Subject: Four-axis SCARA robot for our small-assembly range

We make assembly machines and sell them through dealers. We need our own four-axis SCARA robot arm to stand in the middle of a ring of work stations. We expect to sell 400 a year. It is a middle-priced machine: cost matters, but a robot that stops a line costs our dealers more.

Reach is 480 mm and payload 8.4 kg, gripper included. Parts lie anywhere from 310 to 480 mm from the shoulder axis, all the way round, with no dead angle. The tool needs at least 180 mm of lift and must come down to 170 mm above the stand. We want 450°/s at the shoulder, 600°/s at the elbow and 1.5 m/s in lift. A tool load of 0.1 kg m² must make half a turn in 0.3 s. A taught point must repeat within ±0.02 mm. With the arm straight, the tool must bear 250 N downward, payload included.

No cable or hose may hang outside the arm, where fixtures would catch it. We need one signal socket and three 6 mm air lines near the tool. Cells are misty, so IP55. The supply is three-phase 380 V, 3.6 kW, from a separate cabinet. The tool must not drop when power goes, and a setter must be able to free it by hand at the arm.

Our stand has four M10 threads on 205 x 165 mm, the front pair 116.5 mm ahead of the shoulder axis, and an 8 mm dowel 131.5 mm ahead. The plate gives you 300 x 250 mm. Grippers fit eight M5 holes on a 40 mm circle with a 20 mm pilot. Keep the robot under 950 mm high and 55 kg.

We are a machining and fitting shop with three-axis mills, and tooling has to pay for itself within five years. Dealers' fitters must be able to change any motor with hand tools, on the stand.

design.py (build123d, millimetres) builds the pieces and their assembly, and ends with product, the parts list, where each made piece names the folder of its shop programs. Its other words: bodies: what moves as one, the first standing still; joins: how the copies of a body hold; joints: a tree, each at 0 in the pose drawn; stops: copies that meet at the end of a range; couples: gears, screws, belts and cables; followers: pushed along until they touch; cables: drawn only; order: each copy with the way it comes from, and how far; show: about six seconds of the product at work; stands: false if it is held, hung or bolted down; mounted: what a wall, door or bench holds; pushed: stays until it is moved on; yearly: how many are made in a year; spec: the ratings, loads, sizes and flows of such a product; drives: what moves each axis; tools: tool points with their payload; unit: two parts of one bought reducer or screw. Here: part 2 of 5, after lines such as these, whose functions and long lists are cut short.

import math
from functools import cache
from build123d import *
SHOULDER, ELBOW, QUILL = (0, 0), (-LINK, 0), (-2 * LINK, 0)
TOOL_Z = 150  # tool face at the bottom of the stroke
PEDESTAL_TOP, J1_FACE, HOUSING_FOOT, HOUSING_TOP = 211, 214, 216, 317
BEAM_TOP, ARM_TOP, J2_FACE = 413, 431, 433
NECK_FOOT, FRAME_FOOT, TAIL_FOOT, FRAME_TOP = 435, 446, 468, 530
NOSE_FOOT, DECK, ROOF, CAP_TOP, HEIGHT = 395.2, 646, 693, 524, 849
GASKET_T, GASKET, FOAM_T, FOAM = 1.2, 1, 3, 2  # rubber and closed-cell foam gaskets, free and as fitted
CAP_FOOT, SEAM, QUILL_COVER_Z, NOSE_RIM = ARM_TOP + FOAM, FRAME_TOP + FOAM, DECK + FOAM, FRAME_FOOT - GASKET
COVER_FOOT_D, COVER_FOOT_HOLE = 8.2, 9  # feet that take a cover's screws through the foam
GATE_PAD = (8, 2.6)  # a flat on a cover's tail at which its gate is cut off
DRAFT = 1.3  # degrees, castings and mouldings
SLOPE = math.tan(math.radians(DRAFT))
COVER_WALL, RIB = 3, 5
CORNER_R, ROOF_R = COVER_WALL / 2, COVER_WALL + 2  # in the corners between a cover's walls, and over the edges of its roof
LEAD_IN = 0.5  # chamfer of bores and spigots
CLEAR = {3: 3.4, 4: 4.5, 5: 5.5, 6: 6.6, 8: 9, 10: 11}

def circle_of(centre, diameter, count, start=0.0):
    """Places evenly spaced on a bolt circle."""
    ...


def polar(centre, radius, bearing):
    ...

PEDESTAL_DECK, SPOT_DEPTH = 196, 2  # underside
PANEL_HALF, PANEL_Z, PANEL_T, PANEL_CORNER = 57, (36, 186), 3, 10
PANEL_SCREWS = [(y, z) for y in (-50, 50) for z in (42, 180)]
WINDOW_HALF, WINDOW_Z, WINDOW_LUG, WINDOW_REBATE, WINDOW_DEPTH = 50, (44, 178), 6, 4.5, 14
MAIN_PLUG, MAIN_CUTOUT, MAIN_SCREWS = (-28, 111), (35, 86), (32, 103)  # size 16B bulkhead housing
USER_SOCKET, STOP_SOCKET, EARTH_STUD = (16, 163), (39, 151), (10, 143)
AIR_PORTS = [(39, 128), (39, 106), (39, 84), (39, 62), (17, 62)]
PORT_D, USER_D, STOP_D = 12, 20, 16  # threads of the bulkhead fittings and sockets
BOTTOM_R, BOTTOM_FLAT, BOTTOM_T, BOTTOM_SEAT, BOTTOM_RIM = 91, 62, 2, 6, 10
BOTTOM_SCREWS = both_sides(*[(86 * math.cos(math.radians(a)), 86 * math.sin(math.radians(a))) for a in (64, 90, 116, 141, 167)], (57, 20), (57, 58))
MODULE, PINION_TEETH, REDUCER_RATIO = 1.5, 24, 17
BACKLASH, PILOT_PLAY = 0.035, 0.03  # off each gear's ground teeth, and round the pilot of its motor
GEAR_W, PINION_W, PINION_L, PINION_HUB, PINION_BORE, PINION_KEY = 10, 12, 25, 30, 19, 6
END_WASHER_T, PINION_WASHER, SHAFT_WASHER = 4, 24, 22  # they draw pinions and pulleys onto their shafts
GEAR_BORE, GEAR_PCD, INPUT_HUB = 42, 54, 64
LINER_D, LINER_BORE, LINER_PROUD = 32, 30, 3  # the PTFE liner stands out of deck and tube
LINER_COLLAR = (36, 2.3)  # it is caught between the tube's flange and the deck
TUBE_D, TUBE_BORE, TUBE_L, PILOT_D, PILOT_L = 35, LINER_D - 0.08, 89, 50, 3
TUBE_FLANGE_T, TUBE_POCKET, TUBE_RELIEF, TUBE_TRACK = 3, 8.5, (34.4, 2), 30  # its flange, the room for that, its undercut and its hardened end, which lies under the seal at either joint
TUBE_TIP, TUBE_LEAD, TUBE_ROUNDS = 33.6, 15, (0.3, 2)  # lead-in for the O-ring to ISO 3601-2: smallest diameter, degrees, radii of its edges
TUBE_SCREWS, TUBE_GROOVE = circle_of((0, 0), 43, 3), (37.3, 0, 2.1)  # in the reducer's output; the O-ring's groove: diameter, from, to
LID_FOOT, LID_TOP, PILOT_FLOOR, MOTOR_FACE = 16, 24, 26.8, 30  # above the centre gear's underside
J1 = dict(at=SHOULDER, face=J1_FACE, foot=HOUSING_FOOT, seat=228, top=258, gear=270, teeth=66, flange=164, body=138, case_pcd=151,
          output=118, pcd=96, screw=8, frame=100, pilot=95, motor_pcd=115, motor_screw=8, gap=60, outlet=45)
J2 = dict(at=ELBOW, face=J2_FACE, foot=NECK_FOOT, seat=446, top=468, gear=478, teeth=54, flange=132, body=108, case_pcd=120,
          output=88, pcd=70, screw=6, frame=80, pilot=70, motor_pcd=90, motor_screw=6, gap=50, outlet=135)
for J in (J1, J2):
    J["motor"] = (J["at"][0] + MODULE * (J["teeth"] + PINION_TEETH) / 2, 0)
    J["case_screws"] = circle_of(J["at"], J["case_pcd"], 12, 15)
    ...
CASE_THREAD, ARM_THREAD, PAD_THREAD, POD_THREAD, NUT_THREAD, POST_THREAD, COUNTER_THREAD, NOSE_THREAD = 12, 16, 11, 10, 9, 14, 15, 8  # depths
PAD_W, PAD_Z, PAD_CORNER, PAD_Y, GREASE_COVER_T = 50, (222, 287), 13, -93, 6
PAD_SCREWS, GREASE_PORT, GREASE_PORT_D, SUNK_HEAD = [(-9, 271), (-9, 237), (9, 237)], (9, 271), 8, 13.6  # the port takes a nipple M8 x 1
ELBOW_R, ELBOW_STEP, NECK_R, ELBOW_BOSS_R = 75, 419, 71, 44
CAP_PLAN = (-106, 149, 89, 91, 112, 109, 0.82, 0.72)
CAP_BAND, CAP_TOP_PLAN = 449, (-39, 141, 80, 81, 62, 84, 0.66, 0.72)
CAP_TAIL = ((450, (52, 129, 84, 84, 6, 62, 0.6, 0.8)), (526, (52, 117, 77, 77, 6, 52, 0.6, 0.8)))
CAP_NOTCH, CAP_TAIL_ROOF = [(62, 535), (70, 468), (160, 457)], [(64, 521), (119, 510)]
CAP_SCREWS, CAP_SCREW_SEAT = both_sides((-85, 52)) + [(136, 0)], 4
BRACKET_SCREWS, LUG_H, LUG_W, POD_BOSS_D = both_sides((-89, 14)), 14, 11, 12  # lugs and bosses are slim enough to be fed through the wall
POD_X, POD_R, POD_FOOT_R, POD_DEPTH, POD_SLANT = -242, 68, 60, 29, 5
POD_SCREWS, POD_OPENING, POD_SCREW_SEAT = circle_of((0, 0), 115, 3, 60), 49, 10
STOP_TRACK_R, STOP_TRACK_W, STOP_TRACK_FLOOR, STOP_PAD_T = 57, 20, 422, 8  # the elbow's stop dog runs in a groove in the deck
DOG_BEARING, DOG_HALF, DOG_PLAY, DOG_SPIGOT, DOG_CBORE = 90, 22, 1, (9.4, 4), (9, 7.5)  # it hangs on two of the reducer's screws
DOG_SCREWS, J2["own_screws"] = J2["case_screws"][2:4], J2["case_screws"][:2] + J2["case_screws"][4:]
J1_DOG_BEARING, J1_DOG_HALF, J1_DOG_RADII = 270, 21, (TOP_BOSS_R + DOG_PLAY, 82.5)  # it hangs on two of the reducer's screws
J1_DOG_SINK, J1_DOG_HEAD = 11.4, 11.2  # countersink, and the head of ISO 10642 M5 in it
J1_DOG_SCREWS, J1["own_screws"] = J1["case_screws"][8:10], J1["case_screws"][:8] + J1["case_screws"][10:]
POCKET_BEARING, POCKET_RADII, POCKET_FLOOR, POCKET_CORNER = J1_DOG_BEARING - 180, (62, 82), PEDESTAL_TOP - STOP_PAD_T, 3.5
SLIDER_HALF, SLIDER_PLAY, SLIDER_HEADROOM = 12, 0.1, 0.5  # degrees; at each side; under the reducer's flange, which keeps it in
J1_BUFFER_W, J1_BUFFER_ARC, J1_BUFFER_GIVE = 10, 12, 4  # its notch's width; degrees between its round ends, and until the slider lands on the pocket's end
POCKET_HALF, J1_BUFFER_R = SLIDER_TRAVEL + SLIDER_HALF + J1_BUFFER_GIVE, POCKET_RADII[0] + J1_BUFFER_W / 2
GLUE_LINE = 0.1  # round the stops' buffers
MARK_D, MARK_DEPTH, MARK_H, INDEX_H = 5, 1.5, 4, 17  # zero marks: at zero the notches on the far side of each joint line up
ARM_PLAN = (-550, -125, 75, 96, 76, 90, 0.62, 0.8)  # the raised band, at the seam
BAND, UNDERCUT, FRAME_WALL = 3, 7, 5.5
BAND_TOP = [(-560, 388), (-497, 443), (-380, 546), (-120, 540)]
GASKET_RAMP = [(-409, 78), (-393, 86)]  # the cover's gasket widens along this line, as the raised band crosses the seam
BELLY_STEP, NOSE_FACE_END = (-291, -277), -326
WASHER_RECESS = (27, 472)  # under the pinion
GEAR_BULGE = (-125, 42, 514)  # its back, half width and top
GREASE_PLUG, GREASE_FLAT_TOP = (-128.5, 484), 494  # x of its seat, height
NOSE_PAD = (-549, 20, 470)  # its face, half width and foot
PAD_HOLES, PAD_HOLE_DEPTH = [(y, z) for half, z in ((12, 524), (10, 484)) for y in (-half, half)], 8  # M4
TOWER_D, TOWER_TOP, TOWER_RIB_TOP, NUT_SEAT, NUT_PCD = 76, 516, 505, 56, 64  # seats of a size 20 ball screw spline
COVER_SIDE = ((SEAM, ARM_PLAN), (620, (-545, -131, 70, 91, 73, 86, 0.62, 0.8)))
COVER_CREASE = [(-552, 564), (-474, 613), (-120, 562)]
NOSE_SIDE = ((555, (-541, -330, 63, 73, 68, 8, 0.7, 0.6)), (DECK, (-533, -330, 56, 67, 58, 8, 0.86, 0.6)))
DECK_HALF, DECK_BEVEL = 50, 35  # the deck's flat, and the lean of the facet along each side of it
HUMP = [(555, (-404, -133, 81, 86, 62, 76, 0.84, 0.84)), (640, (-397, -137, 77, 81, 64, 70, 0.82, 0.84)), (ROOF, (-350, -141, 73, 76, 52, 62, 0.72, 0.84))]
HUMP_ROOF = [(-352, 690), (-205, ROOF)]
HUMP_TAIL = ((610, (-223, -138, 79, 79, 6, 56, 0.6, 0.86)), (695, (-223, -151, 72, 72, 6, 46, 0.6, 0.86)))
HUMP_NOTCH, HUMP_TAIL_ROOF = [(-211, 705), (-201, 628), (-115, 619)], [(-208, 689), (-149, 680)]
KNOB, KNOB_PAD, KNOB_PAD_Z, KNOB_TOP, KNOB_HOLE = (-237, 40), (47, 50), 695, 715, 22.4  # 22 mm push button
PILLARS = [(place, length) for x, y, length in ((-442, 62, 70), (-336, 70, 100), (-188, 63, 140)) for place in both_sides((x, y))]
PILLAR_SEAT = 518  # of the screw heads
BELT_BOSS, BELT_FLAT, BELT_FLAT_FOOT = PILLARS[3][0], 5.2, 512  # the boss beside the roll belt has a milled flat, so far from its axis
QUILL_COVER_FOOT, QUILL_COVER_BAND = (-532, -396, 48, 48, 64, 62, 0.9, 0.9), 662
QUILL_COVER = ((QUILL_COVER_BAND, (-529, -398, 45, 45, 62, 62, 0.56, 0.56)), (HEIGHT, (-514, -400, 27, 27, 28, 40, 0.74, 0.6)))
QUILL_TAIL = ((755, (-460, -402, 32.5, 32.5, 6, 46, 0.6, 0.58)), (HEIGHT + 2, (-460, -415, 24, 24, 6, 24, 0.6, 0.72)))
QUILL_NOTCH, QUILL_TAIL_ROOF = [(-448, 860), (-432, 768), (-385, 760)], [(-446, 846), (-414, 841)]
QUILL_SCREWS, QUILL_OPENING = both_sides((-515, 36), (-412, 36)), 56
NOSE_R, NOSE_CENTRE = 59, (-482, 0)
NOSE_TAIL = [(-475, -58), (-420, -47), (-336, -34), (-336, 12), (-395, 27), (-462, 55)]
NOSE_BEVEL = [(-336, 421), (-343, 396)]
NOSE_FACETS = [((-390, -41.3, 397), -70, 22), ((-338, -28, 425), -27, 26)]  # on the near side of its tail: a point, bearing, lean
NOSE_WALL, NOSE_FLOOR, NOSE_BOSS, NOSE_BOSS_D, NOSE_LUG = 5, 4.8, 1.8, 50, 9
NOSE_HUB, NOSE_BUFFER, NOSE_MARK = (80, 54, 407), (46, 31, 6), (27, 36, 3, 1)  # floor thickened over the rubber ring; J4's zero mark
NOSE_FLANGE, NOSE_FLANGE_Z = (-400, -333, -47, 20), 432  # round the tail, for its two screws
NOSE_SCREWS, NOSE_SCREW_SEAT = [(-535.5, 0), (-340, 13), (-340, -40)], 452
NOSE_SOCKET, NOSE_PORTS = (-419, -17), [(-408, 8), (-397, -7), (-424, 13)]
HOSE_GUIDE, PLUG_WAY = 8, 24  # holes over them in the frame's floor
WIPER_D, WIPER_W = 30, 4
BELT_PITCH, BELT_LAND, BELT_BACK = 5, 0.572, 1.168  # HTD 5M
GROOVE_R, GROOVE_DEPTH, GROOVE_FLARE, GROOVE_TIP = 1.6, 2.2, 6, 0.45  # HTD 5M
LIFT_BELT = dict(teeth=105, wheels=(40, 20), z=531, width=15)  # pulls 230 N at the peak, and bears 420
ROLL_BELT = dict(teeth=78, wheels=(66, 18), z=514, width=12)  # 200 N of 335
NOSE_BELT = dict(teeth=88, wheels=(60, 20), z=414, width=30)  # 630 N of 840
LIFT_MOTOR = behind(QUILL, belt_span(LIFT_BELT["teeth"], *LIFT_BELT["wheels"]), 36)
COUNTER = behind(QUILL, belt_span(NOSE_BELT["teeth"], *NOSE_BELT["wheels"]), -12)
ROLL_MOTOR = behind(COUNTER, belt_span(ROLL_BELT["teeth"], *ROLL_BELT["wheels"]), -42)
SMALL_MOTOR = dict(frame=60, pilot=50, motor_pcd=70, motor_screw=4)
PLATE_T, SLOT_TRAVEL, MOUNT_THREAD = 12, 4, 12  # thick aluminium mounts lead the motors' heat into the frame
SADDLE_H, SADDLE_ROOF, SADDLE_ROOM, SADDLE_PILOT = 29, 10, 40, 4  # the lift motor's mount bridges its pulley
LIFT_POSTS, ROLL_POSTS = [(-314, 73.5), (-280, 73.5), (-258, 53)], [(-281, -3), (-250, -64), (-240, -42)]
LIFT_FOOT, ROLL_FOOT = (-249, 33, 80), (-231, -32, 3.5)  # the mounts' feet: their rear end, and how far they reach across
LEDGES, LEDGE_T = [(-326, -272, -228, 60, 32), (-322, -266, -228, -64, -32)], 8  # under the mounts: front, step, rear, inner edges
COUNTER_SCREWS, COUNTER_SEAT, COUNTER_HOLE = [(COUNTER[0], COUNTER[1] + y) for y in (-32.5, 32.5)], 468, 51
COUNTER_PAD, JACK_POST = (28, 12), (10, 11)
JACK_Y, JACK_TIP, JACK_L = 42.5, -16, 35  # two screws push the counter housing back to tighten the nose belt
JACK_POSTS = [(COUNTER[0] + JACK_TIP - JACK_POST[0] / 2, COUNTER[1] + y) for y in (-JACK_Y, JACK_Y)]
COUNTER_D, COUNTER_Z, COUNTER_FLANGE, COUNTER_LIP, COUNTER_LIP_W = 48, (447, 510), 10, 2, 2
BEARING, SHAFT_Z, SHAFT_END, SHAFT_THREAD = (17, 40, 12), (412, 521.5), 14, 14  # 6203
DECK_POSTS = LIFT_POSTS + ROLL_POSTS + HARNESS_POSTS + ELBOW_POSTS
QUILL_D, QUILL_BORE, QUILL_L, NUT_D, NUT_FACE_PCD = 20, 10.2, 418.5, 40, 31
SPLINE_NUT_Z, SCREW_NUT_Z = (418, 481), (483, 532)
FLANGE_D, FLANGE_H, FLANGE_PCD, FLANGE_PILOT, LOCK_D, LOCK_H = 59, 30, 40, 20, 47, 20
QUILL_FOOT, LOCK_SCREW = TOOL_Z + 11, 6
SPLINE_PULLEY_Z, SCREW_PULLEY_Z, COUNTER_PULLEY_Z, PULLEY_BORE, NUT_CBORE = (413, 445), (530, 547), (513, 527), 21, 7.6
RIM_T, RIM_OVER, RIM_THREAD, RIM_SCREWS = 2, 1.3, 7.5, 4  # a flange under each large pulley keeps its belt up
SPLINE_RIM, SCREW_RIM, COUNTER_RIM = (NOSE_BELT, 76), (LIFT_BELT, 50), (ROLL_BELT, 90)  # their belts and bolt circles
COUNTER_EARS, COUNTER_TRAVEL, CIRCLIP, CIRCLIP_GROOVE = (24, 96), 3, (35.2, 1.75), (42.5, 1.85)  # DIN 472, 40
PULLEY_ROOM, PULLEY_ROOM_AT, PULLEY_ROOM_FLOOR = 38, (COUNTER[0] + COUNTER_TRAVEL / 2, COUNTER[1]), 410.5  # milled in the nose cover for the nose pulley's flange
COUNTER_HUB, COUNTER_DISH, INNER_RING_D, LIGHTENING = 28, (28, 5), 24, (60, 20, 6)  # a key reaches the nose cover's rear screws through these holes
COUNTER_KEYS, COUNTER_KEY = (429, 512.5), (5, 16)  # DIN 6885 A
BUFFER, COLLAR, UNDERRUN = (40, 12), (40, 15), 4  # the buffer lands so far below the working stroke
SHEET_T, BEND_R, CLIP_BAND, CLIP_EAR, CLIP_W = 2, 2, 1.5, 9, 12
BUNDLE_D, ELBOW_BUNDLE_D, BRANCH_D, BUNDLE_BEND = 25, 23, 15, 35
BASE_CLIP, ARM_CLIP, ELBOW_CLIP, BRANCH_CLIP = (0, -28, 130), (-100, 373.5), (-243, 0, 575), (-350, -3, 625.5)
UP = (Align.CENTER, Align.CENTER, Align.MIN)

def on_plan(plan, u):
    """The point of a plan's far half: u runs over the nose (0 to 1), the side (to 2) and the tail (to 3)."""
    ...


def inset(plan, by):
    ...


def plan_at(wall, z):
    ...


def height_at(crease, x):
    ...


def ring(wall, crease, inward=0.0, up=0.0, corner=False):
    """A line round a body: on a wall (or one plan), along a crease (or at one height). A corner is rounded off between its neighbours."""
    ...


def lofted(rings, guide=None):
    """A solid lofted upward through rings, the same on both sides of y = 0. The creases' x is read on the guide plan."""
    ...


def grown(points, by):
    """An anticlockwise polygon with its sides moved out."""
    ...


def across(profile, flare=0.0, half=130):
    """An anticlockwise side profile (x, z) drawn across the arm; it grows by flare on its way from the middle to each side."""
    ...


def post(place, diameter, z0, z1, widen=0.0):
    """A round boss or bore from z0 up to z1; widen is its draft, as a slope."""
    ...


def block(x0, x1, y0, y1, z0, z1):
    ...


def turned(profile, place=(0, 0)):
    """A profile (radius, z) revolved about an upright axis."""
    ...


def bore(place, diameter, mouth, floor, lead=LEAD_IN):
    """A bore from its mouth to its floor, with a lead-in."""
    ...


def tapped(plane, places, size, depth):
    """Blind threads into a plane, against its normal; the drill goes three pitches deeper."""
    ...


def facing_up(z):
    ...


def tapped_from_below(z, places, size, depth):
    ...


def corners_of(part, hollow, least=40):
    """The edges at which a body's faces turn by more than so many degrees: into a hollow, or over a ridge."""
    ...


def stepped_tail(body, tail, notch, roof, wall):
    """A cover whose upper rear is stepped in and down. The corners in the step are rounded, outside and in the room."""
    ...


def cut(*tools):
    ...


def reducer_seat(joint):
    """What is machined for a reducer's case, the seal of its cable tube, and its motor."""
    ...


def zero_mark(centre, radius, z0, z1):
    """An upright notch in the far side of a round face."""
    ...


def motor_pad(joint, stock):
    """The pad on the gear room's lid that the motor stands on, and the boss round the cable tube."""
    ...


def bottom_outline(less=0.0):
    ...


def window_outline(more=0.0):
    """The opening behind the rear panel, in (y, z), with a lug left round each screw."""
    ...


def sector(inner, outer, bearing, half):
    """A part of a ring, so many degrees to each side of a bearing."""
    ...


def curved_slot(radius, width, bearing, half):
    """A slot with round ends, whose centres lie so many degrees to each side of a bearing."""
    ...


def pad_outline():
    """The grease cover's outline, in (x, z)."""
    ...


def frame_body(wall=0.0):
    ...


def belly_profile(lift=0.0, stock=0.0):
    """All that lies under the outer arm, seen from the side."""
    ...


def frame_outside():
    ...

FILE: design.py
@cache
def frame_rooms(stock=0):
    """The gear room and the open tub above it."""
    gear, seat, motor = J2["gear"], J2["seat"], J2["motor"]
    floor, r, back = FRAME_FOOT + FRAME_WALL + 1, NECK_R - 6, GEAR_BULGE[0]

    def gear_room(more, z0, z1):
        with BuildPart() as room:
            with BuildSketch(facing_up(z0)):
                with Locations(ELBOW):
                    Circle(r + more)
                with Locations(((motor[0] + back - 11 - 20) / 2 + more / 2, 0)):
                    RectangleRounded(back - 11 + more - motor[0] + 20, 2 * (GEAR_BULGE[1] - 6 + more), 6)
            extrude(amount=z1 - z0)
        return room.part

    with BuildPart() as lower:
        add(gear_room(0, TAIL_FOOT + 6, gear + LID_FOOT))
        add(post(motor, 15, gear - 11, gear))  # under the pinion's screw
        add(turned([(0, 425), (J2["flange"] / 2 - 3, 425), (J2["flange"] / 2 - 3, seat - 3), (J2["body"] / 2 - 3, seat - 3), (J2["body"] / 2 - 3, seat + 18),
                    (r, seat + 20), (r, TAIL_FOOT + 7), (0, TAIL_FOOT + 7)], ELBOW))
    top = FRAME_TOP + stock
    with BuildPart() as tub:
        add(frame_body(FRAME_WALL))
        cut(across(belly_profile(FRAME_WALL + 1)[:5] + [(-570, floor)]))
        cut(gear_room(5, FRAME_FOOT, gear + LID_TOP), motor_pad(J2, stock), post(QUILL, TOWER_D, FRAME_FOOT, TOWER_TOP + stock))
        cut(*[post(p, 12, FRAME_FOOT, top) for p in DECK_POSTS], *[post(p, 13, FRAME_FOOT, top) for p, _ in PILLARS])
        for front, step, rear, narrow, wide in LEDGES:
            wall = math.copysign(100, wide)
            cut(block(front, rear, *sorted((narrow, wall)), FRAME_TOP - LEDGE_T, top), block(step, rear, *sorted((wide, wall)), FRAME_TOP - LEDGE_T, top))
        with BuildSketch(facing_up(FRAME_FOOT)):
            with Locations(*COUNTER_SCREWS):
                RectangleRounded(*COUNTER_PAD, 4)
        extrude(amount=COUNTER_SEAT + stock - FRAME_FOOT, mode=Mode.SUBTRACT)
        with BuildSketch(facing_up(FRAME_FOOT)):  # the jack screws bear on these
            with Locations(*JACK_POSTS):
                RectangleRounded(*JACK_POST, 2)
        extrude(amount=COUNTER_SEAT + COUNTER_FLANGE - FRAME_FOOT, mode=Mode.SUBTRACT)
        with BuildSketch(facing_up(FRAME_FOOT)):  # webs from the posts to the pads
            for jack, (x, y) in zip(JACK_POSTS, COUNTER_SCREWS):
                SlotCenterPoint((Vector(jack) + Vector(x - COUNTER_PAD[0] / 4, y)) / 2, jack, RIB)
        extrude(amount=COUNTER_SEAT - RIB - FRAME_FOOT, mode=Mode.SUBTRACT)
        cut(block(-560, NOSE_PAD[0] + 14, -NOSE_PAD[1], NOSE_PAD[1], NOSE_PAD[2], 545))
        cut(block(QUILL[0] - RIB / 2, QUILL[0] + RIB / 2, -90, 90, FRAME_FOOT, TOWER_RIB_TOP))
        cut(*[block(x - 5, x + 5, *sorted((y, 1.5 * y)), FRAME_FOOT, top) for (x, y), _ in PILLARS[:4]])  # webs to the wall
        add(post(NOSE_SCREWS[0], 8.6, floor, FRAME_TOP + 8))
    return lower.part, tub.part


NOSE_PAD_PLANE = Plane((NOSE_PAD[0], 0, 0), (0, -1, 0), (-1, 0, 0))


def make_outer_arm_frame():
    back = Plane.YZ.offset(GREASE_PLUG[0])
    with BuildPart() as frame:
        add(frame_outside())
        cut(*frame_rooms())
        cut(block(-570, -100, -110, 110, FRAME_TOP, 570), post(ELBOW, 160, 420, NECK_FOOT), block(-570, NOSE_FACE_END, -110, 110, 430, FRAME_FOOT))
        cut(block(-560, NOSE_PAD[0], -30, 30, 450, 540))
        cut(*reducer_seat(J2), post(J2["motor"], WASHER_RECESS[0], WASHER_RECESS[1], J2["gear"]))
        cut(bore(QUILL, NUT_SEAT, TOWER_TOP, 480), bore(QUILL, NUT_SEAT, FRAME_FOOT, 481), post(COUNTER, COUNTER_HOLE, 440, FRAME_FOOT + 10))
        cut(post(NOSE_SOCKET, PLUG_WAY, FRAME_FOOT, FRAME_FOOT + 10), *[post(p, HOSE_GUIDE, FRAME_FOOT, FRAME_FOOT + 10) for p in NOSE_PORTS])
        cut(zero_mark(ELBOW, NECK_R, NECK_FOOT, NECK_FOOT + MARK_H))
        cut(*tapped(facing_up(TOWER_TOP), circle_of(QUILL, NUT_PCD, 6, 30), 4, NUT_THREAD), *tapped_from_below(FRAME_FOOT, circle_of(QUILL, NUT_PCD, 6, 30), 4, NUT_THREAD))
        cut(*tapped(facing_up(FRAME_TOP), DECK_POSTS, 5, POST_THREAD), *tapped(facing_up(COUNTER_SEAT), COUNTER_SCREWS, 6, COUNTER_THREAD))
        cut(*[post(p, 8, FRAME_FOOT, PILLAR_SEAT) for p, _ in PILLARS], Pos(*BELT_BOSS) * block(-7, 7, BELT_FLAT, 7, BELT_FLAT_FOOT, FRAME_TOP))
        cut(*[post(p, CLEAR[4], PILLAR_SEAT, FRAME_TOP) for p, _ in PILLARS], *[post(p, CLEAR[4], FRAME_FOOT, FRAME_FOOT + 8) for p in NOSE_SCREWS])
        cut(*[post(p, 8, NOSE_SCREW_SEAT, NOSE_SCREW_SEAT + 2) for p in NOSE_SCREWS])
        cut(*tapped(NOSE_PAD_PLANE, PAD_HOLES, 4, PAD_HOLE_DEPTH))
        cut(back * post((0, GREASE_PLUG[1]), 8, -10, 0), block(GREASE_PLUG[0], -100, -50, 50, TAIL_FOOT - 5, GREASE_FLAT_TOP))
    return frame.part


def nose_outline(less=0.0):
    (x, y), r = NOSE_CENTRE, NOSE_R - less
    corners = grown([(x, -NOSE_R), *NOSE_TAIL, (x, NOSE_R / 2)], -less)[2:-2]
    ends = []
    for (px, py), side in ((corners[0], -1), (corners[-1], 1)):  # tangents to the round nose
        a = math.atan2(py - y, px - x) + side * math.acos(r / math.hypot(px - x, py - y))
        ends.append((x + r * math.cos(a), y + r * math.sin(a)))
    with BuildSketch() as outline:
        with BuildLine():
            Polyline(ends[0], *corners, ends[1])
            ThreePointArc(ends[1], (x - r, y), ends[0])
        make_face()
        fillet(outline.vertices().filter_by_position(Axis.X, -350, -320), 15 - less)
        fillet(outline.vertices().filter_by_position(Axis.X, -430, -380), 80 + less)
    return outline.sketch


def nose_body(wall, floor, top):
    (x0, z0), (x1, z1) = NOSE_BEVEL
    with BuildPart() as body:
        extrude(facing_up(top) * nose_outline(wall - SLOPE * (top - NOSE_RIM)), amount=top - floor, dir=(0, 0, -1), taper=DRAFT)
        cut(across([(x1 - wall - 2, z1 - 6), (-320, z1 - 6), (-320, z0 + 6), (x0 - wall + 2, z0 + 6)]))
        for point, bearing, lean in NOSE_FACETS:
            out = Vector(1, 0, 0).rotate(Axis.Y, lean).rotate(Axis.Z, bearing)
            split(bisect_by=Plane(point, z_dir=out).offset(-wall), keep=Keep.BOTTOM)
    return body.part


def nose_flange_outline():
    x0, x1, y0, y1 = NOSE_FLANGE
    with BuildSketch() as outline:
        with Locations(((x0 + x1) / 2, (y0 + y1) / 2)):
            RectangleRounded(x1 - x0 + 0.2, y1 - y0, 8)
    return outline.sketch


@cache
def nose_outside(stock=0):
    with BuildPart() as cover:
        add(nose_body(0, NOSE_FOOT + NOSE_BOSS, NOSE_RIM + stock))
        add(post(QUILL, NOSE_BOSS_D, NOSE_FOOT, NOSE_FOOT + NOSE_BOSS + 1, 0.3))
        extrude(facing_up(NOSE_FLANGE_Z) * nose_flange_outline(), amount=NOSE_RIM + stock - NOSE_FLANGE_Z, taper=-DRAFT)
    return cover.part


@cache
def nose_room(stock=0):
    floor = NOSE_FOOT + NOSE_BOSS + NOSE_FLOOR
    with BuildPart() as room:
        add(nose_body(NOSE_WALL, floor, NOSE_RIM + stock + 1))
        cut(post(NOSE_SCREWS[0], NOSE_LUG, floor - 1, NOSE_RIM + 6, -0.8 * SLOPE))
        cut(turned([(0, floor), (NOSE_HUB[0] / 2, floor), (NOSE_HUB[1] / 2, NOSE_HUB[2]), (0, NOSE_HUB[2])], QUILL))
    return room.part


def make_nose_cover():
    floor, seat, (near, far, wide, deep) = NOSE_FOOT + NOSE_BOSS + NOSE_FLOOR, NOSE_FOOT + NOSE_BUFFER[2], NOSE_MARK
    with BuildPart() as cover:
        add(nose_outside())
        cut(nose_room())
        cut(post(QUILL, QUILL_D + 2, NOSE_FOOT, NOSE_HUB[2]), post(QUILL, NOSE_BUFFER[0], NOSE_FOOT, seat), bore(QUILL, WIPER_D, seat, seat + WIPER_W))
        with BuildSketch(facing_up(NOSE_FOOT + NOSE_BOSS)):
            SlotCenterPoint((QUILL[0], (near + far) / 2), (QUILL[0], far - wide / 2), wide)
        extrude(amount=deep, mode=Mode.SUBTRACT)
        cut(post(NOSE_SOCKET, USER_D + 0.5, NOSE_FOOT, floor), *[post(p, PORT_D + 0.2, NOSE_FOOT, floor) for p in NOSE_PORTS])
        cut(post(PULLEY_ROOM_AT, PULLEY_ROOM, PULLEY_ROOM_FLOOR, NOSE_RIM), *tapped(facing_up(NOSE_RIM), NOSE_SCREWS, 4, NOSE_THREAD))
    return cover.part


# ================================================================ moulded covers: outside, room, and the windows through the wall
def moulded(outside, room, windows, feet):
    with BuildPart() as cover:
        add(outside)
        cut(room)
        cut(*windows)
        for foot in feet:
            add(foot)
    return cover.part


def cover_feet(places, z):
    return [post(p, COVER_FOOT_D, z, z + FOAM) - post(p, CLEAR[4], z, z + FOAM) for p in places]


def gate_pad(tail, rim, way):
    return block(tail - 1.5, tail, -GATE_PAD[0] / 2, GATE_PAD[0] / 2, *sorted((rim, rim + way * GATE_PAD[1])))


def screw_wells(places, seat, top, wall):
    """Wells for M4 screw heads, from their seat upward; with wall, the bulge behind each."""
    return [post(p, 8.4 + 2 * wall, seat - 2 * wall, top, SLOPE) for p in places]


def cap_body(wall=0.0):
    top = CAP_TOP - wall
    front = ((CAP_BAND - wall / 3, inset(CAP_PLAN, 1)), (CAP_TOP - wall / 3, CAP_TOP_PLAN))
    body = lofted([ring(CAP_PLAN, CAP_FOOT - wall, wall), ring(front, CAP_BAND - wall / 3, wall), ring(front, top - 2, wall), ring(front, top, wall, corner=True), ring(front, top, wall + 3)])
    with BuildPart() as cap:
        add(stepped_tail(body, CAP_TAIL, CAP_NOTCH, CAP_TAIL_ROOF, wall))
        cut(*screw_wells(CAP_SCREWS, CAP_FOOT + CAP_SCREW_SEAT, 500, wall))
    return cap.part


@cache
def cap_forms():
    holes = [post(p, CLEAR[4], CAP_FOOT - 1, CAP_FOOT + CAP_SCREW_SEAT + 1, SLOPE / 2) for p in CAP_SCREWS]
    return cap_body() + gate_pad(CAP_PLAN[1], CAP_FOOT, 1), cap_body(COVER_WALL), holes, cover_feet(CAP_SCREWS, ARM_TOP)


def make_shoulder_cap():
    return moulded(*cap_forms())


def pod_body(wall=0.0):
    """The pod hangs under z = 0."""
    slant = math.tan(math.radians(POD_SLANT))
    with BuildPart() as pod:
        add(turned([(0, wall), (POD_R - wall, wall), (POD_R - wall - (POD_R - POD_FOOT_R) * 1.4, -1.4 * POD_DEPTH), (0, -1.4 * POD_DEPTH)]))
        cut(across([(-80, -60), (80, -60), (80, wall - POD_DEPTH - 80 * slant), (-80, wall - POD_DEPTH + 80 * slant)]))
        fillet(pod.faces().sort_by(Axis.Z)[0].edges(), 4.5 - wall)
        for x, y in POD_SCREWS:
            out, seat = Vector(x, y).normalized() * 8, wall - POD_SCREW_SEAT
            with BuildSketch(facing_up(seat)):
                SlotCenterPoint((x + out.X, y + out.Y), (x, y), 11 + 1.8 * wall)
            extrude(amount=-50, taper=-DRAFT, mode=Mode.SUBTRACT)
            if wall:  # boss from the well up to the rim
                cut(post((x, y), 8.8, seat, 0, -SLOPE))
    return pod.part


@cache
def pod_forms():
    holes = [post(p, CLEAR[4] + 0.3, -POD_SCREW_SEAT - 1, 0, -SLOPE / 2) for p in POD_SCREWS]
    return pod_body() + gate_pad(POD_R, 0, -1), pod_body(COVER_WALL), holes, cover_feet(POD_SCREWS, 0)


def make_elbow_pod():
    return moulded(*pod_forms())


def cover_body(wall=0.0):
    sink = wall / 3
    skirt = lofted([ring(COVER_SIDE, 380, wall), ring(COVER_SIDE, BAND_TOP, wall, -sink), ring(COVER_SIDE, BAND_TOP, BAND + wall, 8 - sink),
                    ring(COVER_SIDE, COVER_CREASE, BAND + wall, -sink), ring(COVER_SIDE, COVER_CREASE, BAND + 17 + wall, 17 - sink), ring(COVER_SIDE, 636, 30)], ARM_PLAN)
    nose = lofted([ring(NOSE_SIDE, 555, wall), ring(NOSE_SIDE, DECK - wall - 2.5, wall), ring(NOSE_SIDE, DECK - wall, wall, corner=True), ring(NOSE_SIDE, DECK - wall, wall + 2.5)])
    for side in (1, -1):
        facet = Plane((0, side * DECK_HALF, DECK), z_dir=Vector(0, side, 0).rotate(Axis.X, side * DECK_BEVEL))
        nose = nose.split(facet.offset(-wall), keep=Keep.BOTTOM)
    upper, rear = tuple((z - sink, plan) for z, plan in HUMP[1:]), HUMP_ROOF[-1][0]
    hump = lofted([ring(HUMP[0][1], HUMP[0][0] - 2, wall), ring(upper, upper[0][0], wall), ring(upper, ROOF + 4, wall)])
    with BuildPart() as cover:
        add(hump)
        cut(across([(-400, height_at(HUMP_ROOF, -400) - wall), (rear, height_at(HUMP_ROOF, rear) - wall), (rear, ROOF - 20), (-120, ROOF - 20), (-120, 710), (-400, 710)]))
        fillet(cover.faces().sort_by(Axis.Z)[-1].edges().filter_by(lambda edge: edge.center().X < rear - 0.1), ROOF_R - wall)
        add(stepped_tail(cover.part, HUMP_TAIL, HUMP_NOTCH, HUMP_TAIL_ROOF, wall), mode=Mode.REPLACE)
        add(nose)
        add(skirt)
        cut(block(-600, -90, -130, 130, 370, SEAM - wall))
        split(bisect_by=Plane.ZX)
        for start in (HUMP[0][1][0] + 30, ARM_PLAN[0]):  # the ledge along the hump, then the creases of the nose
            fillet(corners_of(cover.part, not wall).filter_by(lambda edge: edge.center().X > start and edge.center().Y > 0.1 and edge.center().Z > SEAM), CORNER_R)
        mirror(about=Plane.ZX)
        with BuildSketch(facing_up(KNOB_PAD_Z - wall)):
            with Locations(KNOB):
                RectangleRounded(KNOB_PAD[0] - 2 * wall, KNOB_PAD[1] - 2 * wall, 9 - wall)
        extrude(amount=-5, taper=-20)
        fillet(corners_of(cover.part, not wall).filter_by(lambda edge: edge.center().Z > HUMP_ROOF[0][1] and edge.center().Y > 0.1), CORNER_R)
    return cover.part


INSERT_D, INSERT_L = 5, 8  # M4 heat-set inserts


@cache
def cover_forms():
    with BuildPart() as room:
        add(cover_body(COVER_WALL))
        for place, length in PILLARS:  # bosses for the pillars, cored up to the wall
            cut(post(place, 9, FRAME_TOP + length, ROOF, SLOPE / 2) - post(place, INSERT_D - 0.2, FRAME_TOP + length, ROOF, -SLOPE / 2))
        cut(*[post(p, 9.5, DECK - INSERT_L - 4, DECK, SLOPE) for p in QUILL_SCREWS])
        add([post(p, INSERT_D, FRAME_TOP + length - 1, FRAME_TOP + length + INSERT_L + 2) for p, length in PILLARS])
    windows = [post(QUILL, QUILL_OPENING, DECK - COVER_WALL - 1, DECK + 1, SLOPE), post(KNOB, KNOB_HOLE, KNOB_PAD_Z - COVER_WALL - 1, KNOB_PAD_Z + 1, SLOPE),
               *[post(p, INSERT_D, DECK - INSERT_L - 1.5, DECK + 1) for p in QUILL_SCREWS]]
    return cover_body() + gate_pad(ARM_PLAN[1], SEAM, 1), room.part, windows, []


def make_main_cover():
    return moulded(*cover_forms())


def quill_cover_body(wall=0.0):
    low, top = QUILL_COVER_BAND - wall / 2, HEIGHT - wall
    high, band = low + 5, ((QUILL_COVER_Z - wall, QUILL_COVER_FOOT), (low, inset(QUILL_COVER_FOOT, 0.5)))
    ledge = (band[1], (high, plan_at(QUILL_COVER, high)))
    creases = ([ring(band, low - 1, wall), ring(band, low, wall, corner=True), ring(ledge, low + 0.5, wall), ring(ledge, high, wall)] if wall else
               [ring(band, low), ring(ledge, high - 0.5), ring(ledge, high, corner=True), ring(QUILL_COVER, high + 1)])  # the ledge's hollow corner is rounded
    body = lofted([ring(band, band[0][0], wall), *creases, ring(QUILL_COVER, top - 2, wall), ring(QUILL_COVER, top, wall, corner=True), ring(QUILL_COVER, top, wall + 2)])
    with BuildPart() as cover:
        add(stepped_tail(body, QUILL_TAIL, QUILL_NOTCH, QUILL_TAIL_ROOF, wall))
        cut(*screw_wells(QUILL_SCREWS, QUILL_COVER_Z + CAP_SCREW_SEAT, 800, wall))
    return cover.part


@cache
def quill_cover_forms():
    holes = [post(p, CLEAR[4], QUILL_COVER_Z - 1, QUILL_COVER_Z + CAP_SCREW_SEAT + 1, SLOPE / 2) for p in QUILL_SCREWS]
    return quill_cover_body() + gate_pad(QUILL_COVER_FOOT[1], QUILL_COVER_Z, 1), quill_cover_body(COVER_WALL), holes, cover_feet(QUILL_SCREWS, DECK)


def make_quill_cover():
    return moulded(*quill_cover_forms())


# ================================================================ gears, pulleys and turned pieces
def gear_outline(teeth):
    """Involute teeth of 20 degrees; a tooth is centred on +x."""
    pitch_r, pressure = MODULE * teeth / 2, math.radians(20)
    base, tip, root = pitch_r * math.cos(pressure), pitch_r + MODULE, pitch_r - 1.25 * MODULE
    involute = lambda r: math.tan(math.acos(base / r)) - math.acos(base / r)
    half = lambda r: (math.pi * MODULE / 2 - BACKLASH) / (2 * pitch_r) + involute(pitch_r) - involute(max(r, base))
    polar = lambda r, a: (r * math.cos(a), r * math.sin(a))
    start, edges = max(base, root), []
    radii = [start + (tip - start) * (k / 4) ** 1.5 for k in range(5)]
    for k in range(teeth):
        a, step = math.tau * k / teeth, math.tau / teeth
        for side in (-1, 1):
            edges.append(Edge.make_spline([Vector(polar(r, a + side * half(r))) for r in radii]))
            if start > root:
                edges.append(Edge.make_line(polar(root, a + side * half(root)), polar(start, a + side * half(root))))
        edges.append(Edge.make_three_point_arc(polar(tip, a - half(tip)), polar(tip, a), polar(tip, a + half(tip))))
        edges.append(Edge.make_three_point_arc(polar(root, a + half(root)), polar(root, a + step / 2), polar(root, a + step - half(root))))
    return Face(Wire(edges))


KEY_DEPTH = {5: (3, 2.3), 6: (3.5, 2.8)}  # DIN 6885: in the shaft, in the hub


def hub_keyway(diameter, key, z0, z1):
    return block(0, diameter / 2 + KEY_DEPTH[key][1], -key / 2, key / 2, z0, z1)


def key_seat(diameter, key, length, z):
    """A keyway with round ends in a shaft's +x side."""
    with BuildPart() as seat:
        with BuildSketch(Plane.YZ.offset(diameter / 2 - KEY_DEPTH[key][0])):
            with Locations((0, z)):
                SlotOverall(length, key, rotation=90)
        extrude(amount=key)
    return seat.part


def make_pinion():
    with BuildPart() as pinion:
        extrude(gear_outline(PINION_TEETH), amount=PINION_W, dir=(0, 0, 1))
        add(turned([(0, PINION_W), (PINION_HUB / 2, PINION_W), (PINION_HUB / 2, PINION_L - LEAD_IN), (PINION_HUB / 2 - LEAD_IN, PINION_L), (0, PINION_L)]))
        cut(bore((0, 0), PINION_BORE, PINION_L, 0))
        cut(hub_keyway(PINION_BORE, PINION_KEY, 0, PINION_L))
    return pinion.part


def end_washer(diameter, size):
    with BuildPart() as washer:
        Cylinder(diameter / 2, END_WASHER_T, align=UP)
        Hole(CLEAR[size] / 2)
    return washer.part


def make_pinion_washer():
    return end_washer(PINION_WASHER, 6)


def make_shaft_washer():
    return end_washer(SHAFT_WASHER, 5)


GEAR_SCREWS, CBORE_M4 = circle_of((0, 0), GEAR_PCD, 6), (8, 4.5)


def centre_gear(joint):
    with BuildPart() as gear:
        extrude(gear_outline(joint["teeth"]), amount=GEAR_W, dir=(0, 0, 1))
        cut(bore((0, 0), GEAR_BORE, 0, GEAR_W))
        with Locations(*[(x, y, GEAR_W) for x, y in GEAR_SCREWS]):
            CounterBoreHole(CLEAR[4] / 2, CBORE_M4[0] / 2, CBORE_M4[1])
    return gear.part


def make_shoulder_gear():
    return centre_gear(J1)


def make_elbow_gear():
    return centre_gear(J2)

TUBE_FLANGE = PILOT_D - 0.2


def tube_ramp(small, large=TUBE_D):
    """The length in which the tube's lead-in, or the run-out of its undercut, rises from one diameter to another."""
    return (large - small) / 2 / math.tan(math.radians(TUBE_LEAD))


def make_cable_tube():
    r, inner, relief = TUBE_D / 2, TUBE_BORE / 2, TUBE_FLANGE_T + TUBE_RELIEF[1]
    with BuildPart() as tube:
        with BuildSketch(Plane.XZ) as section:
            Polygon((inner + LEAD_IN, 0), (TUBE_FLANGE / 2 - LEAD_IN, 0), (TUBE_FLANGE / 2, LEAD_IN), (TUBE_FLANGE / 2, TUBE_FLANGE_T), (TUBE_RELIEF[0] / 2, TUBE_FLANGE_T),
                    (TUBE_RELIEF[0] / 2, relief), (r, relief + tube_ramp(TUBE_RELIEF[0])), (r, TUBE_L - tube_ramp(TUBE_TIP)), (TUBE_TIP / 2, TUBE_L), (inner, TUBE_L), (inner, LEAD_IN), align=None)
            for corner, radius in zip(((TUBE_TIP / 2, TUBE_L), (r, TUBE_L - tube_ramp(TUBE_TIP))), TUBE_ROUNDS):
                fillet(section.vertices().sort_by_distance((*corner, 0))[0], radius)
        revolve(axis=Axis.Z)
        with Locations(*TUBE_SCREWS):
            Hole(CLEAR[3] / 2)
    return tube.part


LINER_L = J1_FACE - PILOT_L - TUBE_FLANGE_T + TUBE_L - PEDESTAL_DECK + 2 * LINER_PROUD
LINER_SEAT = LINER_L - LINER_PROUD - TUBE_L


def make_tube_liner():
    with BuildPart() as liner:
        Cylinder(LINER_D / 2, LINER_L, align=UP)
        with Locations((0, 0, LINER_SEAT - LINER_COLLAR[1])):
            Cylinder(LINER_COLLAR[0] / 2, LINER_COLLAR[1], align=UP)
        Hole(LINER_BORE / 2)
    return liner.part


DOG_H, DOG_HOLES = NECK_FOOT - STOP_TRACK_FLOOR - DOG_PLAY, [(x - ELBOW[0], y - ELBOW[1]) for x, y in DOG_SCREWS]


def dog_outline():
    inner, outer = (STOP_TRACK_R + side * (STOP_TRACK_W / 2 - DOG_PLAY) for side in (-1, 1))
    return sector(inner, outer, DOG_BEARING, DOG_HALF)


def make_stop_dog():
    """Its spigots sit in the counterbores of the reducer's flange and take the blow off the screws."""
    with BuildPart() as dog:
        extrude(dog_outline(), amount=DOG_H, dir=(0, 0, 1))
        add([post(p, DOG_SPIGOT[0], DOG_H, DOG_H + DOG_SPIGOT[1]) for p in DOG_HOLES])
        with Locations(*[Location((x, y, 0), (180, 0, 0)) for x, y in DOG_HOLES]):
            CounterBoreHole(CLEAR[5] / 2, DOG_CBORE[0] / 2, DOG_CBORE[1])
    return dog.part


J1_DOG_H, SLIDER_H = HOUSING_FOOT - PEDESTAL_TOP - DOG_PLAY, HOUSING_FOOT - POCKET_FLOOR - SLIDER_HEADROOM


def shoulder_dog_outline():
    return sector(*J1_DOG_RADII, J1_DOG_BEARING, J1_DOG_HALF)


def make_shoulder_dog():
    """It passes over the deck and the buffers, and meets only the slider. Its spigots take the blow, as at the elbow."""
    with BuildPart() as dog:
        extrude(shoulder_dog_outline(), amount=J1_DOG_H, dir=(0, 0, 1))
        add([post(p, DOG_SPIGOT[0], J1_DOG_H, J1_DOG_H + DOG_SPIGOT[1]) for p in J1_DOG_SCREWS])
        with Locations(*[Location((x, y, 0), (180, 0, 0)) for x, y in J1_DOG_SCREWS]):
            CounterSinkHole(CLEAR[5] / 2, J1_DOG_SINK / 2, counter_sink_angle=90)
    return dog.part


def slider_outline():
    with BuildSketch() as outline:
        add(sector(POCKET_RADII[0] + SLIDER_PLAY, POCKET_RADII[1] - SLIDER_PLAY, POCKET_BEARING, SLIDER_HALF))
        fillet(outline.vertices(), POCKET_CORNER)
    return outline.sketch


def make_stop_slider():
    """It lies in grease in the bare pocket, either way up, and stands out of it into the dog's way."""
    with BuildPart() as slider:
        extrude(slider_outline(), amount=SLIDER_H, dir=(0, 0, 1))
    return slider.part


def pulley_radius(teeth):
    return teeth * BELT_PITCH / math.tau - BELT_LAND


def pulley_outline(teeth):
    """HTD 5M grooves with flared flanks and rounded tips; one is centred on +x."""
    r, flank, across_flank = pulley_radius(teeth), Vector(polar((0, 0), 1, GROOVE_FLARE)), Vector(polar((0, 0), 1, 90 + GROOVE_FLARE))
    foot = Vector(r - GROOVE_DEPTH + GROOVE_R, 0) + across_flank * GROOVE_R
    beside_foot = foot + across_flank * GROOVE_TIP
    rise = math.sqrt((r - GROOVE_TIP) ** 2 - beside_foot.dot(across_flank) ** 2) - beside_foot.dot(flank)
    knee, tip = foot + flank * rise, (beside_foot + flank * rise).normalized() * r
    mirrored = lambda p: Vector(p.X, -p.Y)
    with BuildLine() as tooth:
        RadiusArc(mirrored(tip), mirrored(knee), -GROOVE_TIP)
        Line(mirrored(knee), mirrored(foot))
        ThreePointArc(mirrored(foot), (r - GROOVE_DEPTH, 0), foot)
        Line(foot, knee)
        RadiusArc(knee, tip, -GROOVE_TIP)
        RadiusArc(tip, mirrored(tip).rotate(Axis.Z, 360 / teeth), -r)
    return Face(Wire([edge.rotate(Axis.Z, 360 * k / teeth) for k in range(teeth) for edge in tooth.edges()]))


def rim_screws(rim):
    return circle_of((0, 0), rim[1], RIM_SCREWS, 45)


def pulley_flange(rim):
    belt, pcd = rim
    with BuildPart() as flange:
        Cylinder(pulley_radius(belt["wheels"][0]) + RIM_OVER, RIM_T, align=UP)
        Hole(pcd / 2 - 4)
        with Locations(*rim_screws(rim)):
            Hole(CLEAR[3] / 2)
    return flange.part


def make_spline_pulley_flange():
    return pulley_flange(SPLINE_RIM)


def make_screw_pulley_flange():
    return pulley_flange(SCREW_RIM)


def make_counter_pulley_flange():
    return pulley_flange(COUNTER_RIM)


NUT_SCREWS = circle_of((0, 0), NUT_FACE_PCD, 6, 30)
SPLINE_PULLEY_CUP = (80, 20)


def make_spline_pulley():
    high, web = SPLINE_PULLEY_Z[1] - SPLINE_PULLEY_Z[0], SPLINE_NUT_Z[0] - SPLINE_PULLEY_Z[0]
    with BuildPart() as pulley:
        extrude(pulley_outline(NOSE_BELT["wheels"][0]), amount=high, dir=(0, 0, 1))
        cut(bore((0, 0), SPLINE_PULLEY_CUP[0], high, high - SPLINE_PULLEY_CUP[1]), bore((0, 0), NUT_D, high - SPLINE_PULLEY_CUP[1], web))
        cut(post((0, 0), PULLEY_BORE, 0, web), *[post(p, CLEAR[4], 0, web) for p in NUT_SCREWS], *tapped_from_below(0, rim_screws(SPLINE_RIM), 3, RIM_THREAD))
    return pulley.part


def make_screw_pulley():
    high = SCREW_PULLEY_Z[1] - SCREW_PULLEY_Z[0]
    with BuildPart() as pulley:
        extrude(pulley_outline(LIFT_BELT["wheels"][0]), amount=high, dir=(0, 0, 1))
        cut(bore((0, 0), NUT_D, 0, SCREW_NUT_Z[1] - SCREW_PULLEY_Z[0]), *tapped_from_below(0, rim_screws(SCREW_RIM), 3, RIM_THREAD))
        Hole(PULLEY_BORE / 2)
        with Locations(*[(x, y, high) for x, y in NUT_SCREWS]):
            CounterBoreHole(CLEAR[4] / 2, NUT_CBORE / 2, CBORE_M4[1])
    return pulley.part


LOWER_BEARING = COUNTER_Z[0] + COUNTER_LIP
UPPER_BEARING = COUNTER_Z[1] - 6 - BEARING[2]
COUNTER_HUB_L = COUNTER_PULLEY_Z[0] - UPPER_BEARING - BEARING[2]


def make_counter_pulley():
    high = COUNTER_HUB_L + COUNTER_PULLEY_Z[1] - COUNTER_PULLEY_Z[0]
    with BuildPart() as pulley:
        extrude(facing_up(COUNTER_HUB_L) * pulley_outline(ROLL_BELT["wheels"][0]), amount=high - COUNTER_HUB_L, dir=(0, 0, 1))
        add(turned([(0, 0), (INNER_RING_D / 2, 0), (INNER_RING_D / 2, 1), (COUNTER_HUB / 2, 3.5), (COUNTER_HUB / 2, COUNTER_HUB_L), (0, COUNTER_HUB_L)]))
        cut(bore((0, 0), BEARING[0], 0, high, 0.3))
        cut(hub_keyway(BEARING[0], COUNTER_KEY[0], 0, high), bore((0, 0), COUNTER_DISH[0], high, high - COUNTER_DISH[1]))
        cut(*tapped_from_below(COUNTER_HUB_L, rim_screws(COUNTER_RIM), 3, RIM_THREAD))
        with PolarLocations(LIGHTENING[0] / 2, LIGHTENING[2]):
            Hole(LIGHTENING[1] / 2)
    return pulley.part


COUNTER_SEATS = list(zip((SHAFT_END, BEARING[0]), COUNTER_KEYS))


def make_counter_shaft():
    length, shoulder = SHAFT_Z[1] - SHAFT_Z[0], LOWER_BEARING - SHAFT_Z[0]
    with BuildPart() as shaft:
        Cylinder(SHAFT_END / 2, shoulder, align=UP)
        with Locations((0, 0, shoulder)):
            Cylinder(BEARING[0] / 2, length - shoulder, align=UP)
        ends = shaft.edges().filter_by(GeomType.CIRCLE).sort_by(Axis.Z)
        chamfer([ends[0], ends[-1]], LEAD_IN)
        cut(*[key_seat(d, *COUNTER_KEY, z - SHAFT_Z[0]) for d, z in COUNTER_SEATS])
        cut(*tapped(facing_up(length), [(0, 0)], 5, SHAFT_THREAD), *tapped_from_below(0, [(0, 0)], 5, SHAFT_THREAD))
    return shaft.part


SPACER_L, INNER_SPACER, OUTER_SPACER = UPPER_BEARING - LOWER_BEARING - BEARING[2], (BEARING[0] + 0.5, 23), (35, BEARING[1] - 0.2)


def spacer(inside, outside):
    with BuildPart() as tube:
        Cylinder(outside / 2, SPACER_L, align=UP)
        Hole(inside / 2)
    return tube.part


def make_inner_spacer():
    return spacer(*INNER_SPACER)


def make_outer_spacer():
    return spacer(*OUTER_SPACER)


def counter_ears():
    with BuildSketch() as outline:
        Circle(COUNTER_D / 2 + LEAD_IN)
        Rectangle(*COUNTER_EARS)
        fillet(outline.vertices().filter_by(lambda v: abs(v.Y) < COUNTER_D / 2 and abs(v.X) < COUNTER_EARS[0]), 11)
        Circle(COUNTER_EARS[1] / 2, mode=Mode.INTERSECT)
    return outline.sketch


JACK_HOLES = [(y, COUNTER_SEAT - COUNTER_Z[0] + COUNTER_FLANGE / 2) for y in (-JACK_Y, JACK_Y)]


def make_counter_housing():
    high, seat = COUNTER_Z[1] - COUNTER_Z[0], COUNTER_SEAT - COUNTER_Z[0]
    groove, ear = UPPER_BEARING + BEARING[2] - COUNTER_Z[0], COUNTER_EARS[0] / 2
    with BuildPart() as housing:
        Cylinder(COUNTER_D / 2, high, align=UP)
        chamfer(housing.edges().filter_by(GeomType.CIRCLE), LEAD_IN)
        extrude(facing_up(seat) * counter_ears(), amount=COUNTER_FLANGE, dir=(0, 0, 1))
        cut(bore((0, 0), BEARING[1], high, COUNTER_LIP), post((0, 0), CIRCLIP_GROOVE[0], groove, groove + CIRCLIP_GROOVE[1]))
        Hole(BEARING[1] / 2 - COUNTER_LIP_W)
        with BuildSketch(facing_up(seat)):
            with Locations(*[(0, y - COUNTER[1]) for _, y in COUNTER_SCREWS]):
                SlotCenterToCenter(COUNTER_TRAVEL, CLEAR[6])
        extrude(amount=COUNTER_FLANGE, mode=Mode.SUBTRACT)
        cut(*[Plane.YZ * post(p, d, start, end) for p in JACK_HOLES for d, start, end in ((4, -ear, 0), (CLEAR[4], 0, ear))])
    return housing.part


FLANGE_HOLES, FLANGE_PILOT_L, FLANGE_BORE, FLANGE_EDGE, FLANGE_MARK = circle_of((0, 0), FLANGE_PCD, 8), 5, 14, 0.8, 10


def make_tool_flange():
    with BuildPart() as flange:
        Cylinder(FLANGE_D / 2, FLANGE_H, align=UP)
        chamfer(flange.edges().filter_by(GeomType.CIRCLE), FLANGE_EDGE)
        cut(bore((0, 0), LOCK_D, FLANGE_H, QUILL_FOOT - TOOL_Z), bore((0, 0), FLANGE_PILOT, 0, FLANGE_PILOT_L))  # the tool's pilot, 20 H7
        Hole(FLANGE_BORE / 2)
        with Locations(*FLANGE_HOLES):  # eight M5 for the tool
            Hole(2.5)
        cut(zero_mark((0, 0), FLANGE_D / 2, 0, FLANGE_MARK))
    return flange.part


# ================================================================ flat and bent pieces
def flat(outline, thickness):
    with BuildPart() as plate:
        extrude(outline, amount=thickness, dir=(0, 0, 1))
    return plate.part


def pierced(outline, *groups):
    """An outline with round holes: each group is (places, diameter)."""
    with BuildSketch() as sketch:
        add(outline)
        for places, diameter in groups:
            with Locations(*places):
                Circle(diameter / 2, mode=Mode.SUBTRACT)
    return sketch.sketch


def make_bottom_plate():
    return flat(pierced(bottom_outline(), (BOTTOM_SCREWS, CLEAR[3])), BOTTOM_T)


def make_bottom_gasket():
    return flat(pierced(bottom_outline() - bottom_outline(BOTTOM_RIM), (BOTTOM_SCREWS, CLEAR[3])), GASKET_T)


MAIN_HOLES = [(MAIN_PLUG[0] + i * MAIN_SCREWS[0] / 2, MAIN_PLUG[1] + k * MAIN_SCREWS[1] / 2) for i in (-1, 1) for k in (-1, 1)]


def panel_outline():
    with BuildSketch() as outline:
        with Locations((0, sum(PANEL_Z) / 2)):
            RectangleRounded(2 * PANEL_HALF, PANEL_Z[1] - PANEL_Z[0], PANEL_CORNER)
    return outline.sketch


def make_rear_panel():
    with BuildSketch() as panel:
        add(panel_outline())
        with Locations(MAIN_PLUG):
            RectangleRounded(*MAIN_CUTOUT, 2, mode=Mode.SUBTRACT)
    return flat(pierced(panel.sketch, (PANEL_SCREWS + MAIN_HOLES + [EARTH_STUD], CLEAR[4]), (AIR_PORTS, PORT_D + 0.3),
                        ([USER_SOCKET], USER_D + 0.3), ([STOP_SOCKET], STOP_D + 0.3)), PANEL_T)


def make_panel_gasket():
    return flat(window_outline(WINDOW_REBATE - 0.3) - window_outline(), FOAM_T)


def make_grease_cover():
    with BuildPart() as cover:
        extrude(pad_outline(), amount=GREASE_COVER_T)
        with Locations(*[(x, z, GREASE_COVER_T) for x, z in PAD_SCREWS]):
            CounterSinkHole(CLEAR[6] / 2, SUNK_HEAD / 2, counter_sink_angle=90)
    return cover.part


def make_grease_gasket():
    return flat(pierced(pad_outline(), (PAD_SCREWS, CLEAR[6])), GASKET_T)


def plan_outline(plan):
    edges = []
    for k in range(3):
        for side in (1, -1):
            a, b, c, d = (Vector(x, side * y) for x, y in (on_plan(plan, k + i / 3) for i in range(4)))
            edges.append(Edge.make_bezier(a, (b * 18 + d * 2 - a * 5 - c * 9) / 6, (c * 18 + a * 2 - d * 5 - b * 9) / 6, d))
    face = Face(Wire(edges))
    return face if face.normal_at().Z > 0 else -face


def cap_lugs(places, wide=LUG_W):
    """Lugs that reach in from the shoulder's wall to the screws."""
    with BuildSketch() as lugs:
        for x, y in places:
            reach = Vector(x - 20, y * 1.2).normalized() * 8
            SlotCenterPoint((x + reach.X, y + reach.Y), (x, y), wide)
    return lugs.sketch


def make_cap_gasket():
    with BuildSketch() as gasket:
        add(plan_outline(inset(CAP_PLAN, 0.3)))
        add(plan_outline(inset(CAP_PLAN, 6.5)) - cap_lugs(CAP_SCREWS, COVER_FOOT_HOLE + 6), mode=Mode.SUBTRACT)
    return flat(pierced(gasket.sketch, (CAP_SCREWS, COVER_FOOT_HOLE)), FOAM_T)


def make_quill_gasket():
    with BuildSketch() as gasket:
        add(plan_outline(inset(QUILL_COVER_FOOT, 0.3)))
        with Locations(QUILL):
            Circle(QUILL_OPENING / 2 + 2, mode=Mode.SUBTRACT)
    return flat(pierced(gasket.sketch, (QUILL_SCREWS, COVER_FOOT_HOLE)), FOAM_T)


def make_cover_gasket():
    ahead = [*GASKET_RAMP, (ARM_PLAN[0] - 5, ARM_PLAN[3])]  # of the raised band
    with BuildSketch() as gasket:
        add(plan_outline(inset(ARM_PLAN, 0.3)))
        Polygon(*ahead, *[(x, -y) for x, y in ahead[::-1]], align=None, mode=Mode.SUBTRACT)
        add(plan_outline(inset(ARM_PLAN, BAND + 0.3)))
        add(plan_outline(inset(ARM_PLAN, BAND + FRAME_WALL - 0.3)), mode=Mode.SUBTRACT)
    return flat(gasket.sketch, FOAM_T)


def make_nose_gasket():
    with BuildSketch() as gasket:
        add(nose_outline())
        add(nose_flange_outline())
        add(nose_outline(NOSE_WALL), mode=Mode.SUBTRACT)
        with Locations(NOSE_SCREWS[0]):
            Circle(NOSE_LUG / 2 - 1)
    return flat(pierced(gasket.sketch, (NOSE_SCREWS, CLEAR[4])), GASKET_T)


def make_pod_gasket():
    with BuildSketch() as gasket:
        Circle(POD_R - 0.3)
        Circle(POD_OPENING + 1, mode=Mode.SUBTRACT)
    return flat(pierced(gasket.sketch, (POD_SCREWS, COVER_FOOT_HOLE)), FOAM_T)


def make_buffer():
    with BuildPart() as buffer:
        Cylinder(BUFFER[0] / 2, BUFFER[1], align=UP)
        Hole(QUILL_D / 2 + 0.5)
    return buffer.part


def make_nose_buffer():
    with BuildPart() as buffer:
        Cylinder(NOSE_BUFFER[0] / 2 - 0.1, NOSE_BUFFER[2], align=UP)
        Hole(NOSE_BUFFER[1] / 2)
    return buffer.part


def make_elbow_buffer():
    """It fills a round end of the stop's groove; the dog lands on y = 0."""
    with BuildPart() as buffer:
        Cylinder(STOP_TRACK_W / 2 - GLUE_LINE, STOP_PAD_T, align=UP)
        split(bisect_by=Plane.ZX)
    return buffer.part


def make_shoulder_buffer():
    """It fills a notch of the slider's pocket."""
    return flat(curved_slot(J1_BUFFER_R, J1_BUFFER_W - 2 * GLUE_LINE, POCKET_BEARING, J1_BUFFER_ARC / 2), STOP_PAD_T)


SMALL_MOTOR_SCREWS, MOUNT_HALF = circle_of((0, 0), SMALL_MOTOR["motor_pcd"], 4, 45), SMALL_MOTOR["frame"] / 2


def seen_from(origin, places):
    return [(x - origin[0], y - origin[1]) for x, y in places]


def mount_outline(corners):
    with BuildSketch() as outline:
        Polygon(*corners, align=None)
        fillet(outline.vertices(), 6.5)
    return outline.sketch


def lift_mount_outline():
    (rear, near), (_, far) = seen_from(LIFT_MOTOR, [LIFT_FOOT[:2], LIFT_FOOT[::2]])
    h = MOUNT_HALF
    return mount_outline([(-h, -h), (h, -h), (h, near), (rear, near), (rear, far), (-h, far)])


def roll_mount_outline():
    (rear, near), (_, far), (ear, _) = seen_from(ROLL_MOTOR, [ROLL_FOOT[:2], ROLL_FOOT[::2], ROLL_POSTS[0]])
    h = MOUNT_HALF
    return mount_outline([(-h, -h), (rear, -h), (rear, near), (h, near), (h, h), (ear + 7.5, h), (ear + 7.5, far), (ear - 9, far), (ear - 9, h), (-h, h)])


def mount_slots(motor, posts):
    """They let the belt be tightened."""
    with BuildSketch() as slots:
        with Locations(*seen_from(motor, posts)):
            SlotCenterToCenter(SLOT_TRAVEL, CLEAR[5])
    return slots.sketch


def saddle_room():
    """Under the saddle's roof, open to the belt's side."""
    with BuildSketch() as room:
        with Locations((SADDLE_ROOM / 2, SADDLE_ROOM / 2)):
            RectangleRounded(80, 80, SADDLE_ROOM / 4, align=Align.MAX)
    return room.sketch


def make_lift_motor_mount():
    with BuildPart() as mount:
        extrude(lift_mount_outline(), amount=SADDLE_H, dir=(0, 0, 1))
        cut(block(-60, 60, MOUNT_HALF, 60, PLATE_T, SADDLE_H), block(MOUNT_HALF, 60, -60, 60, PLATE_T, SADDLE_H))
        extrude(saddle_room(), amount=SADDLE_H - SADDLE_ROOF, dir=(0, 0, 1), mode=Mode.SUBTRACT)
        extrude(mount_slots(LIFT_MOTOR, LIFT_POSTS), amount=PLATE_T, dir=(0, 0, 1), mode=Mode.SUBTRACT)
        cut(bore((0, 0), SMALL_MOTOR["pilot"] + 0.1, SADDLE_H, SADDLE_H - SADDLE_PILOT), *tapped(facing_up(SADDLE_H), SMALL_MOTOR_SCREWS, 4, MOUNT_THREAD))
        Hole(SADDLE_ROOM / 2 - 1)
    return mount.part


def make_roll_motor_mount():
    with BuildPart() as mount:
        extrude(roll_mount_outline(), amount=PLATE_T, dir=(0, 0, 1))
        extrude(mount_slots(ROLL_MOTOR, ROLL_POSTS), amount=PLATE_T, dir=(0, 0, 1), mode=Mode.SUBTRACT)
        cut(bore((0, 0), SMALL_MOTOR["pilot"] + 0.1, PLATE_T, 0))
        with Locations(*SMALL_MOTOR_SCREWS):
            Hole(2)
    return mount.part


def folded(plane, middle_line, start, end):
    """A strip of sheet folded along a line in a plane, from start to end along the plane's normal."""
    with BuildPart() as strip:
        with BuildSketch(plane.offset(start)):
            with BuildLine():
                FilletPolyline(*middle_line, radius=BEND_R + SHEET_T / 2)
            trace(line_width=SHEET_T)
        extrude(amount=end - start, dir=plane.z_dir)
    return strip.part


CLIP_LIFT = BUNDLE_D / 2 + CLIP_BAND
BASE_CLIP_SCREW, BASE_CLIP_TOP = (BASE_CLIP[0], BASE_CLIP[1] - BUNDLE_D / 2 - CLIP_EAR), BASE_CLIP[2] + CLIP_LIFT
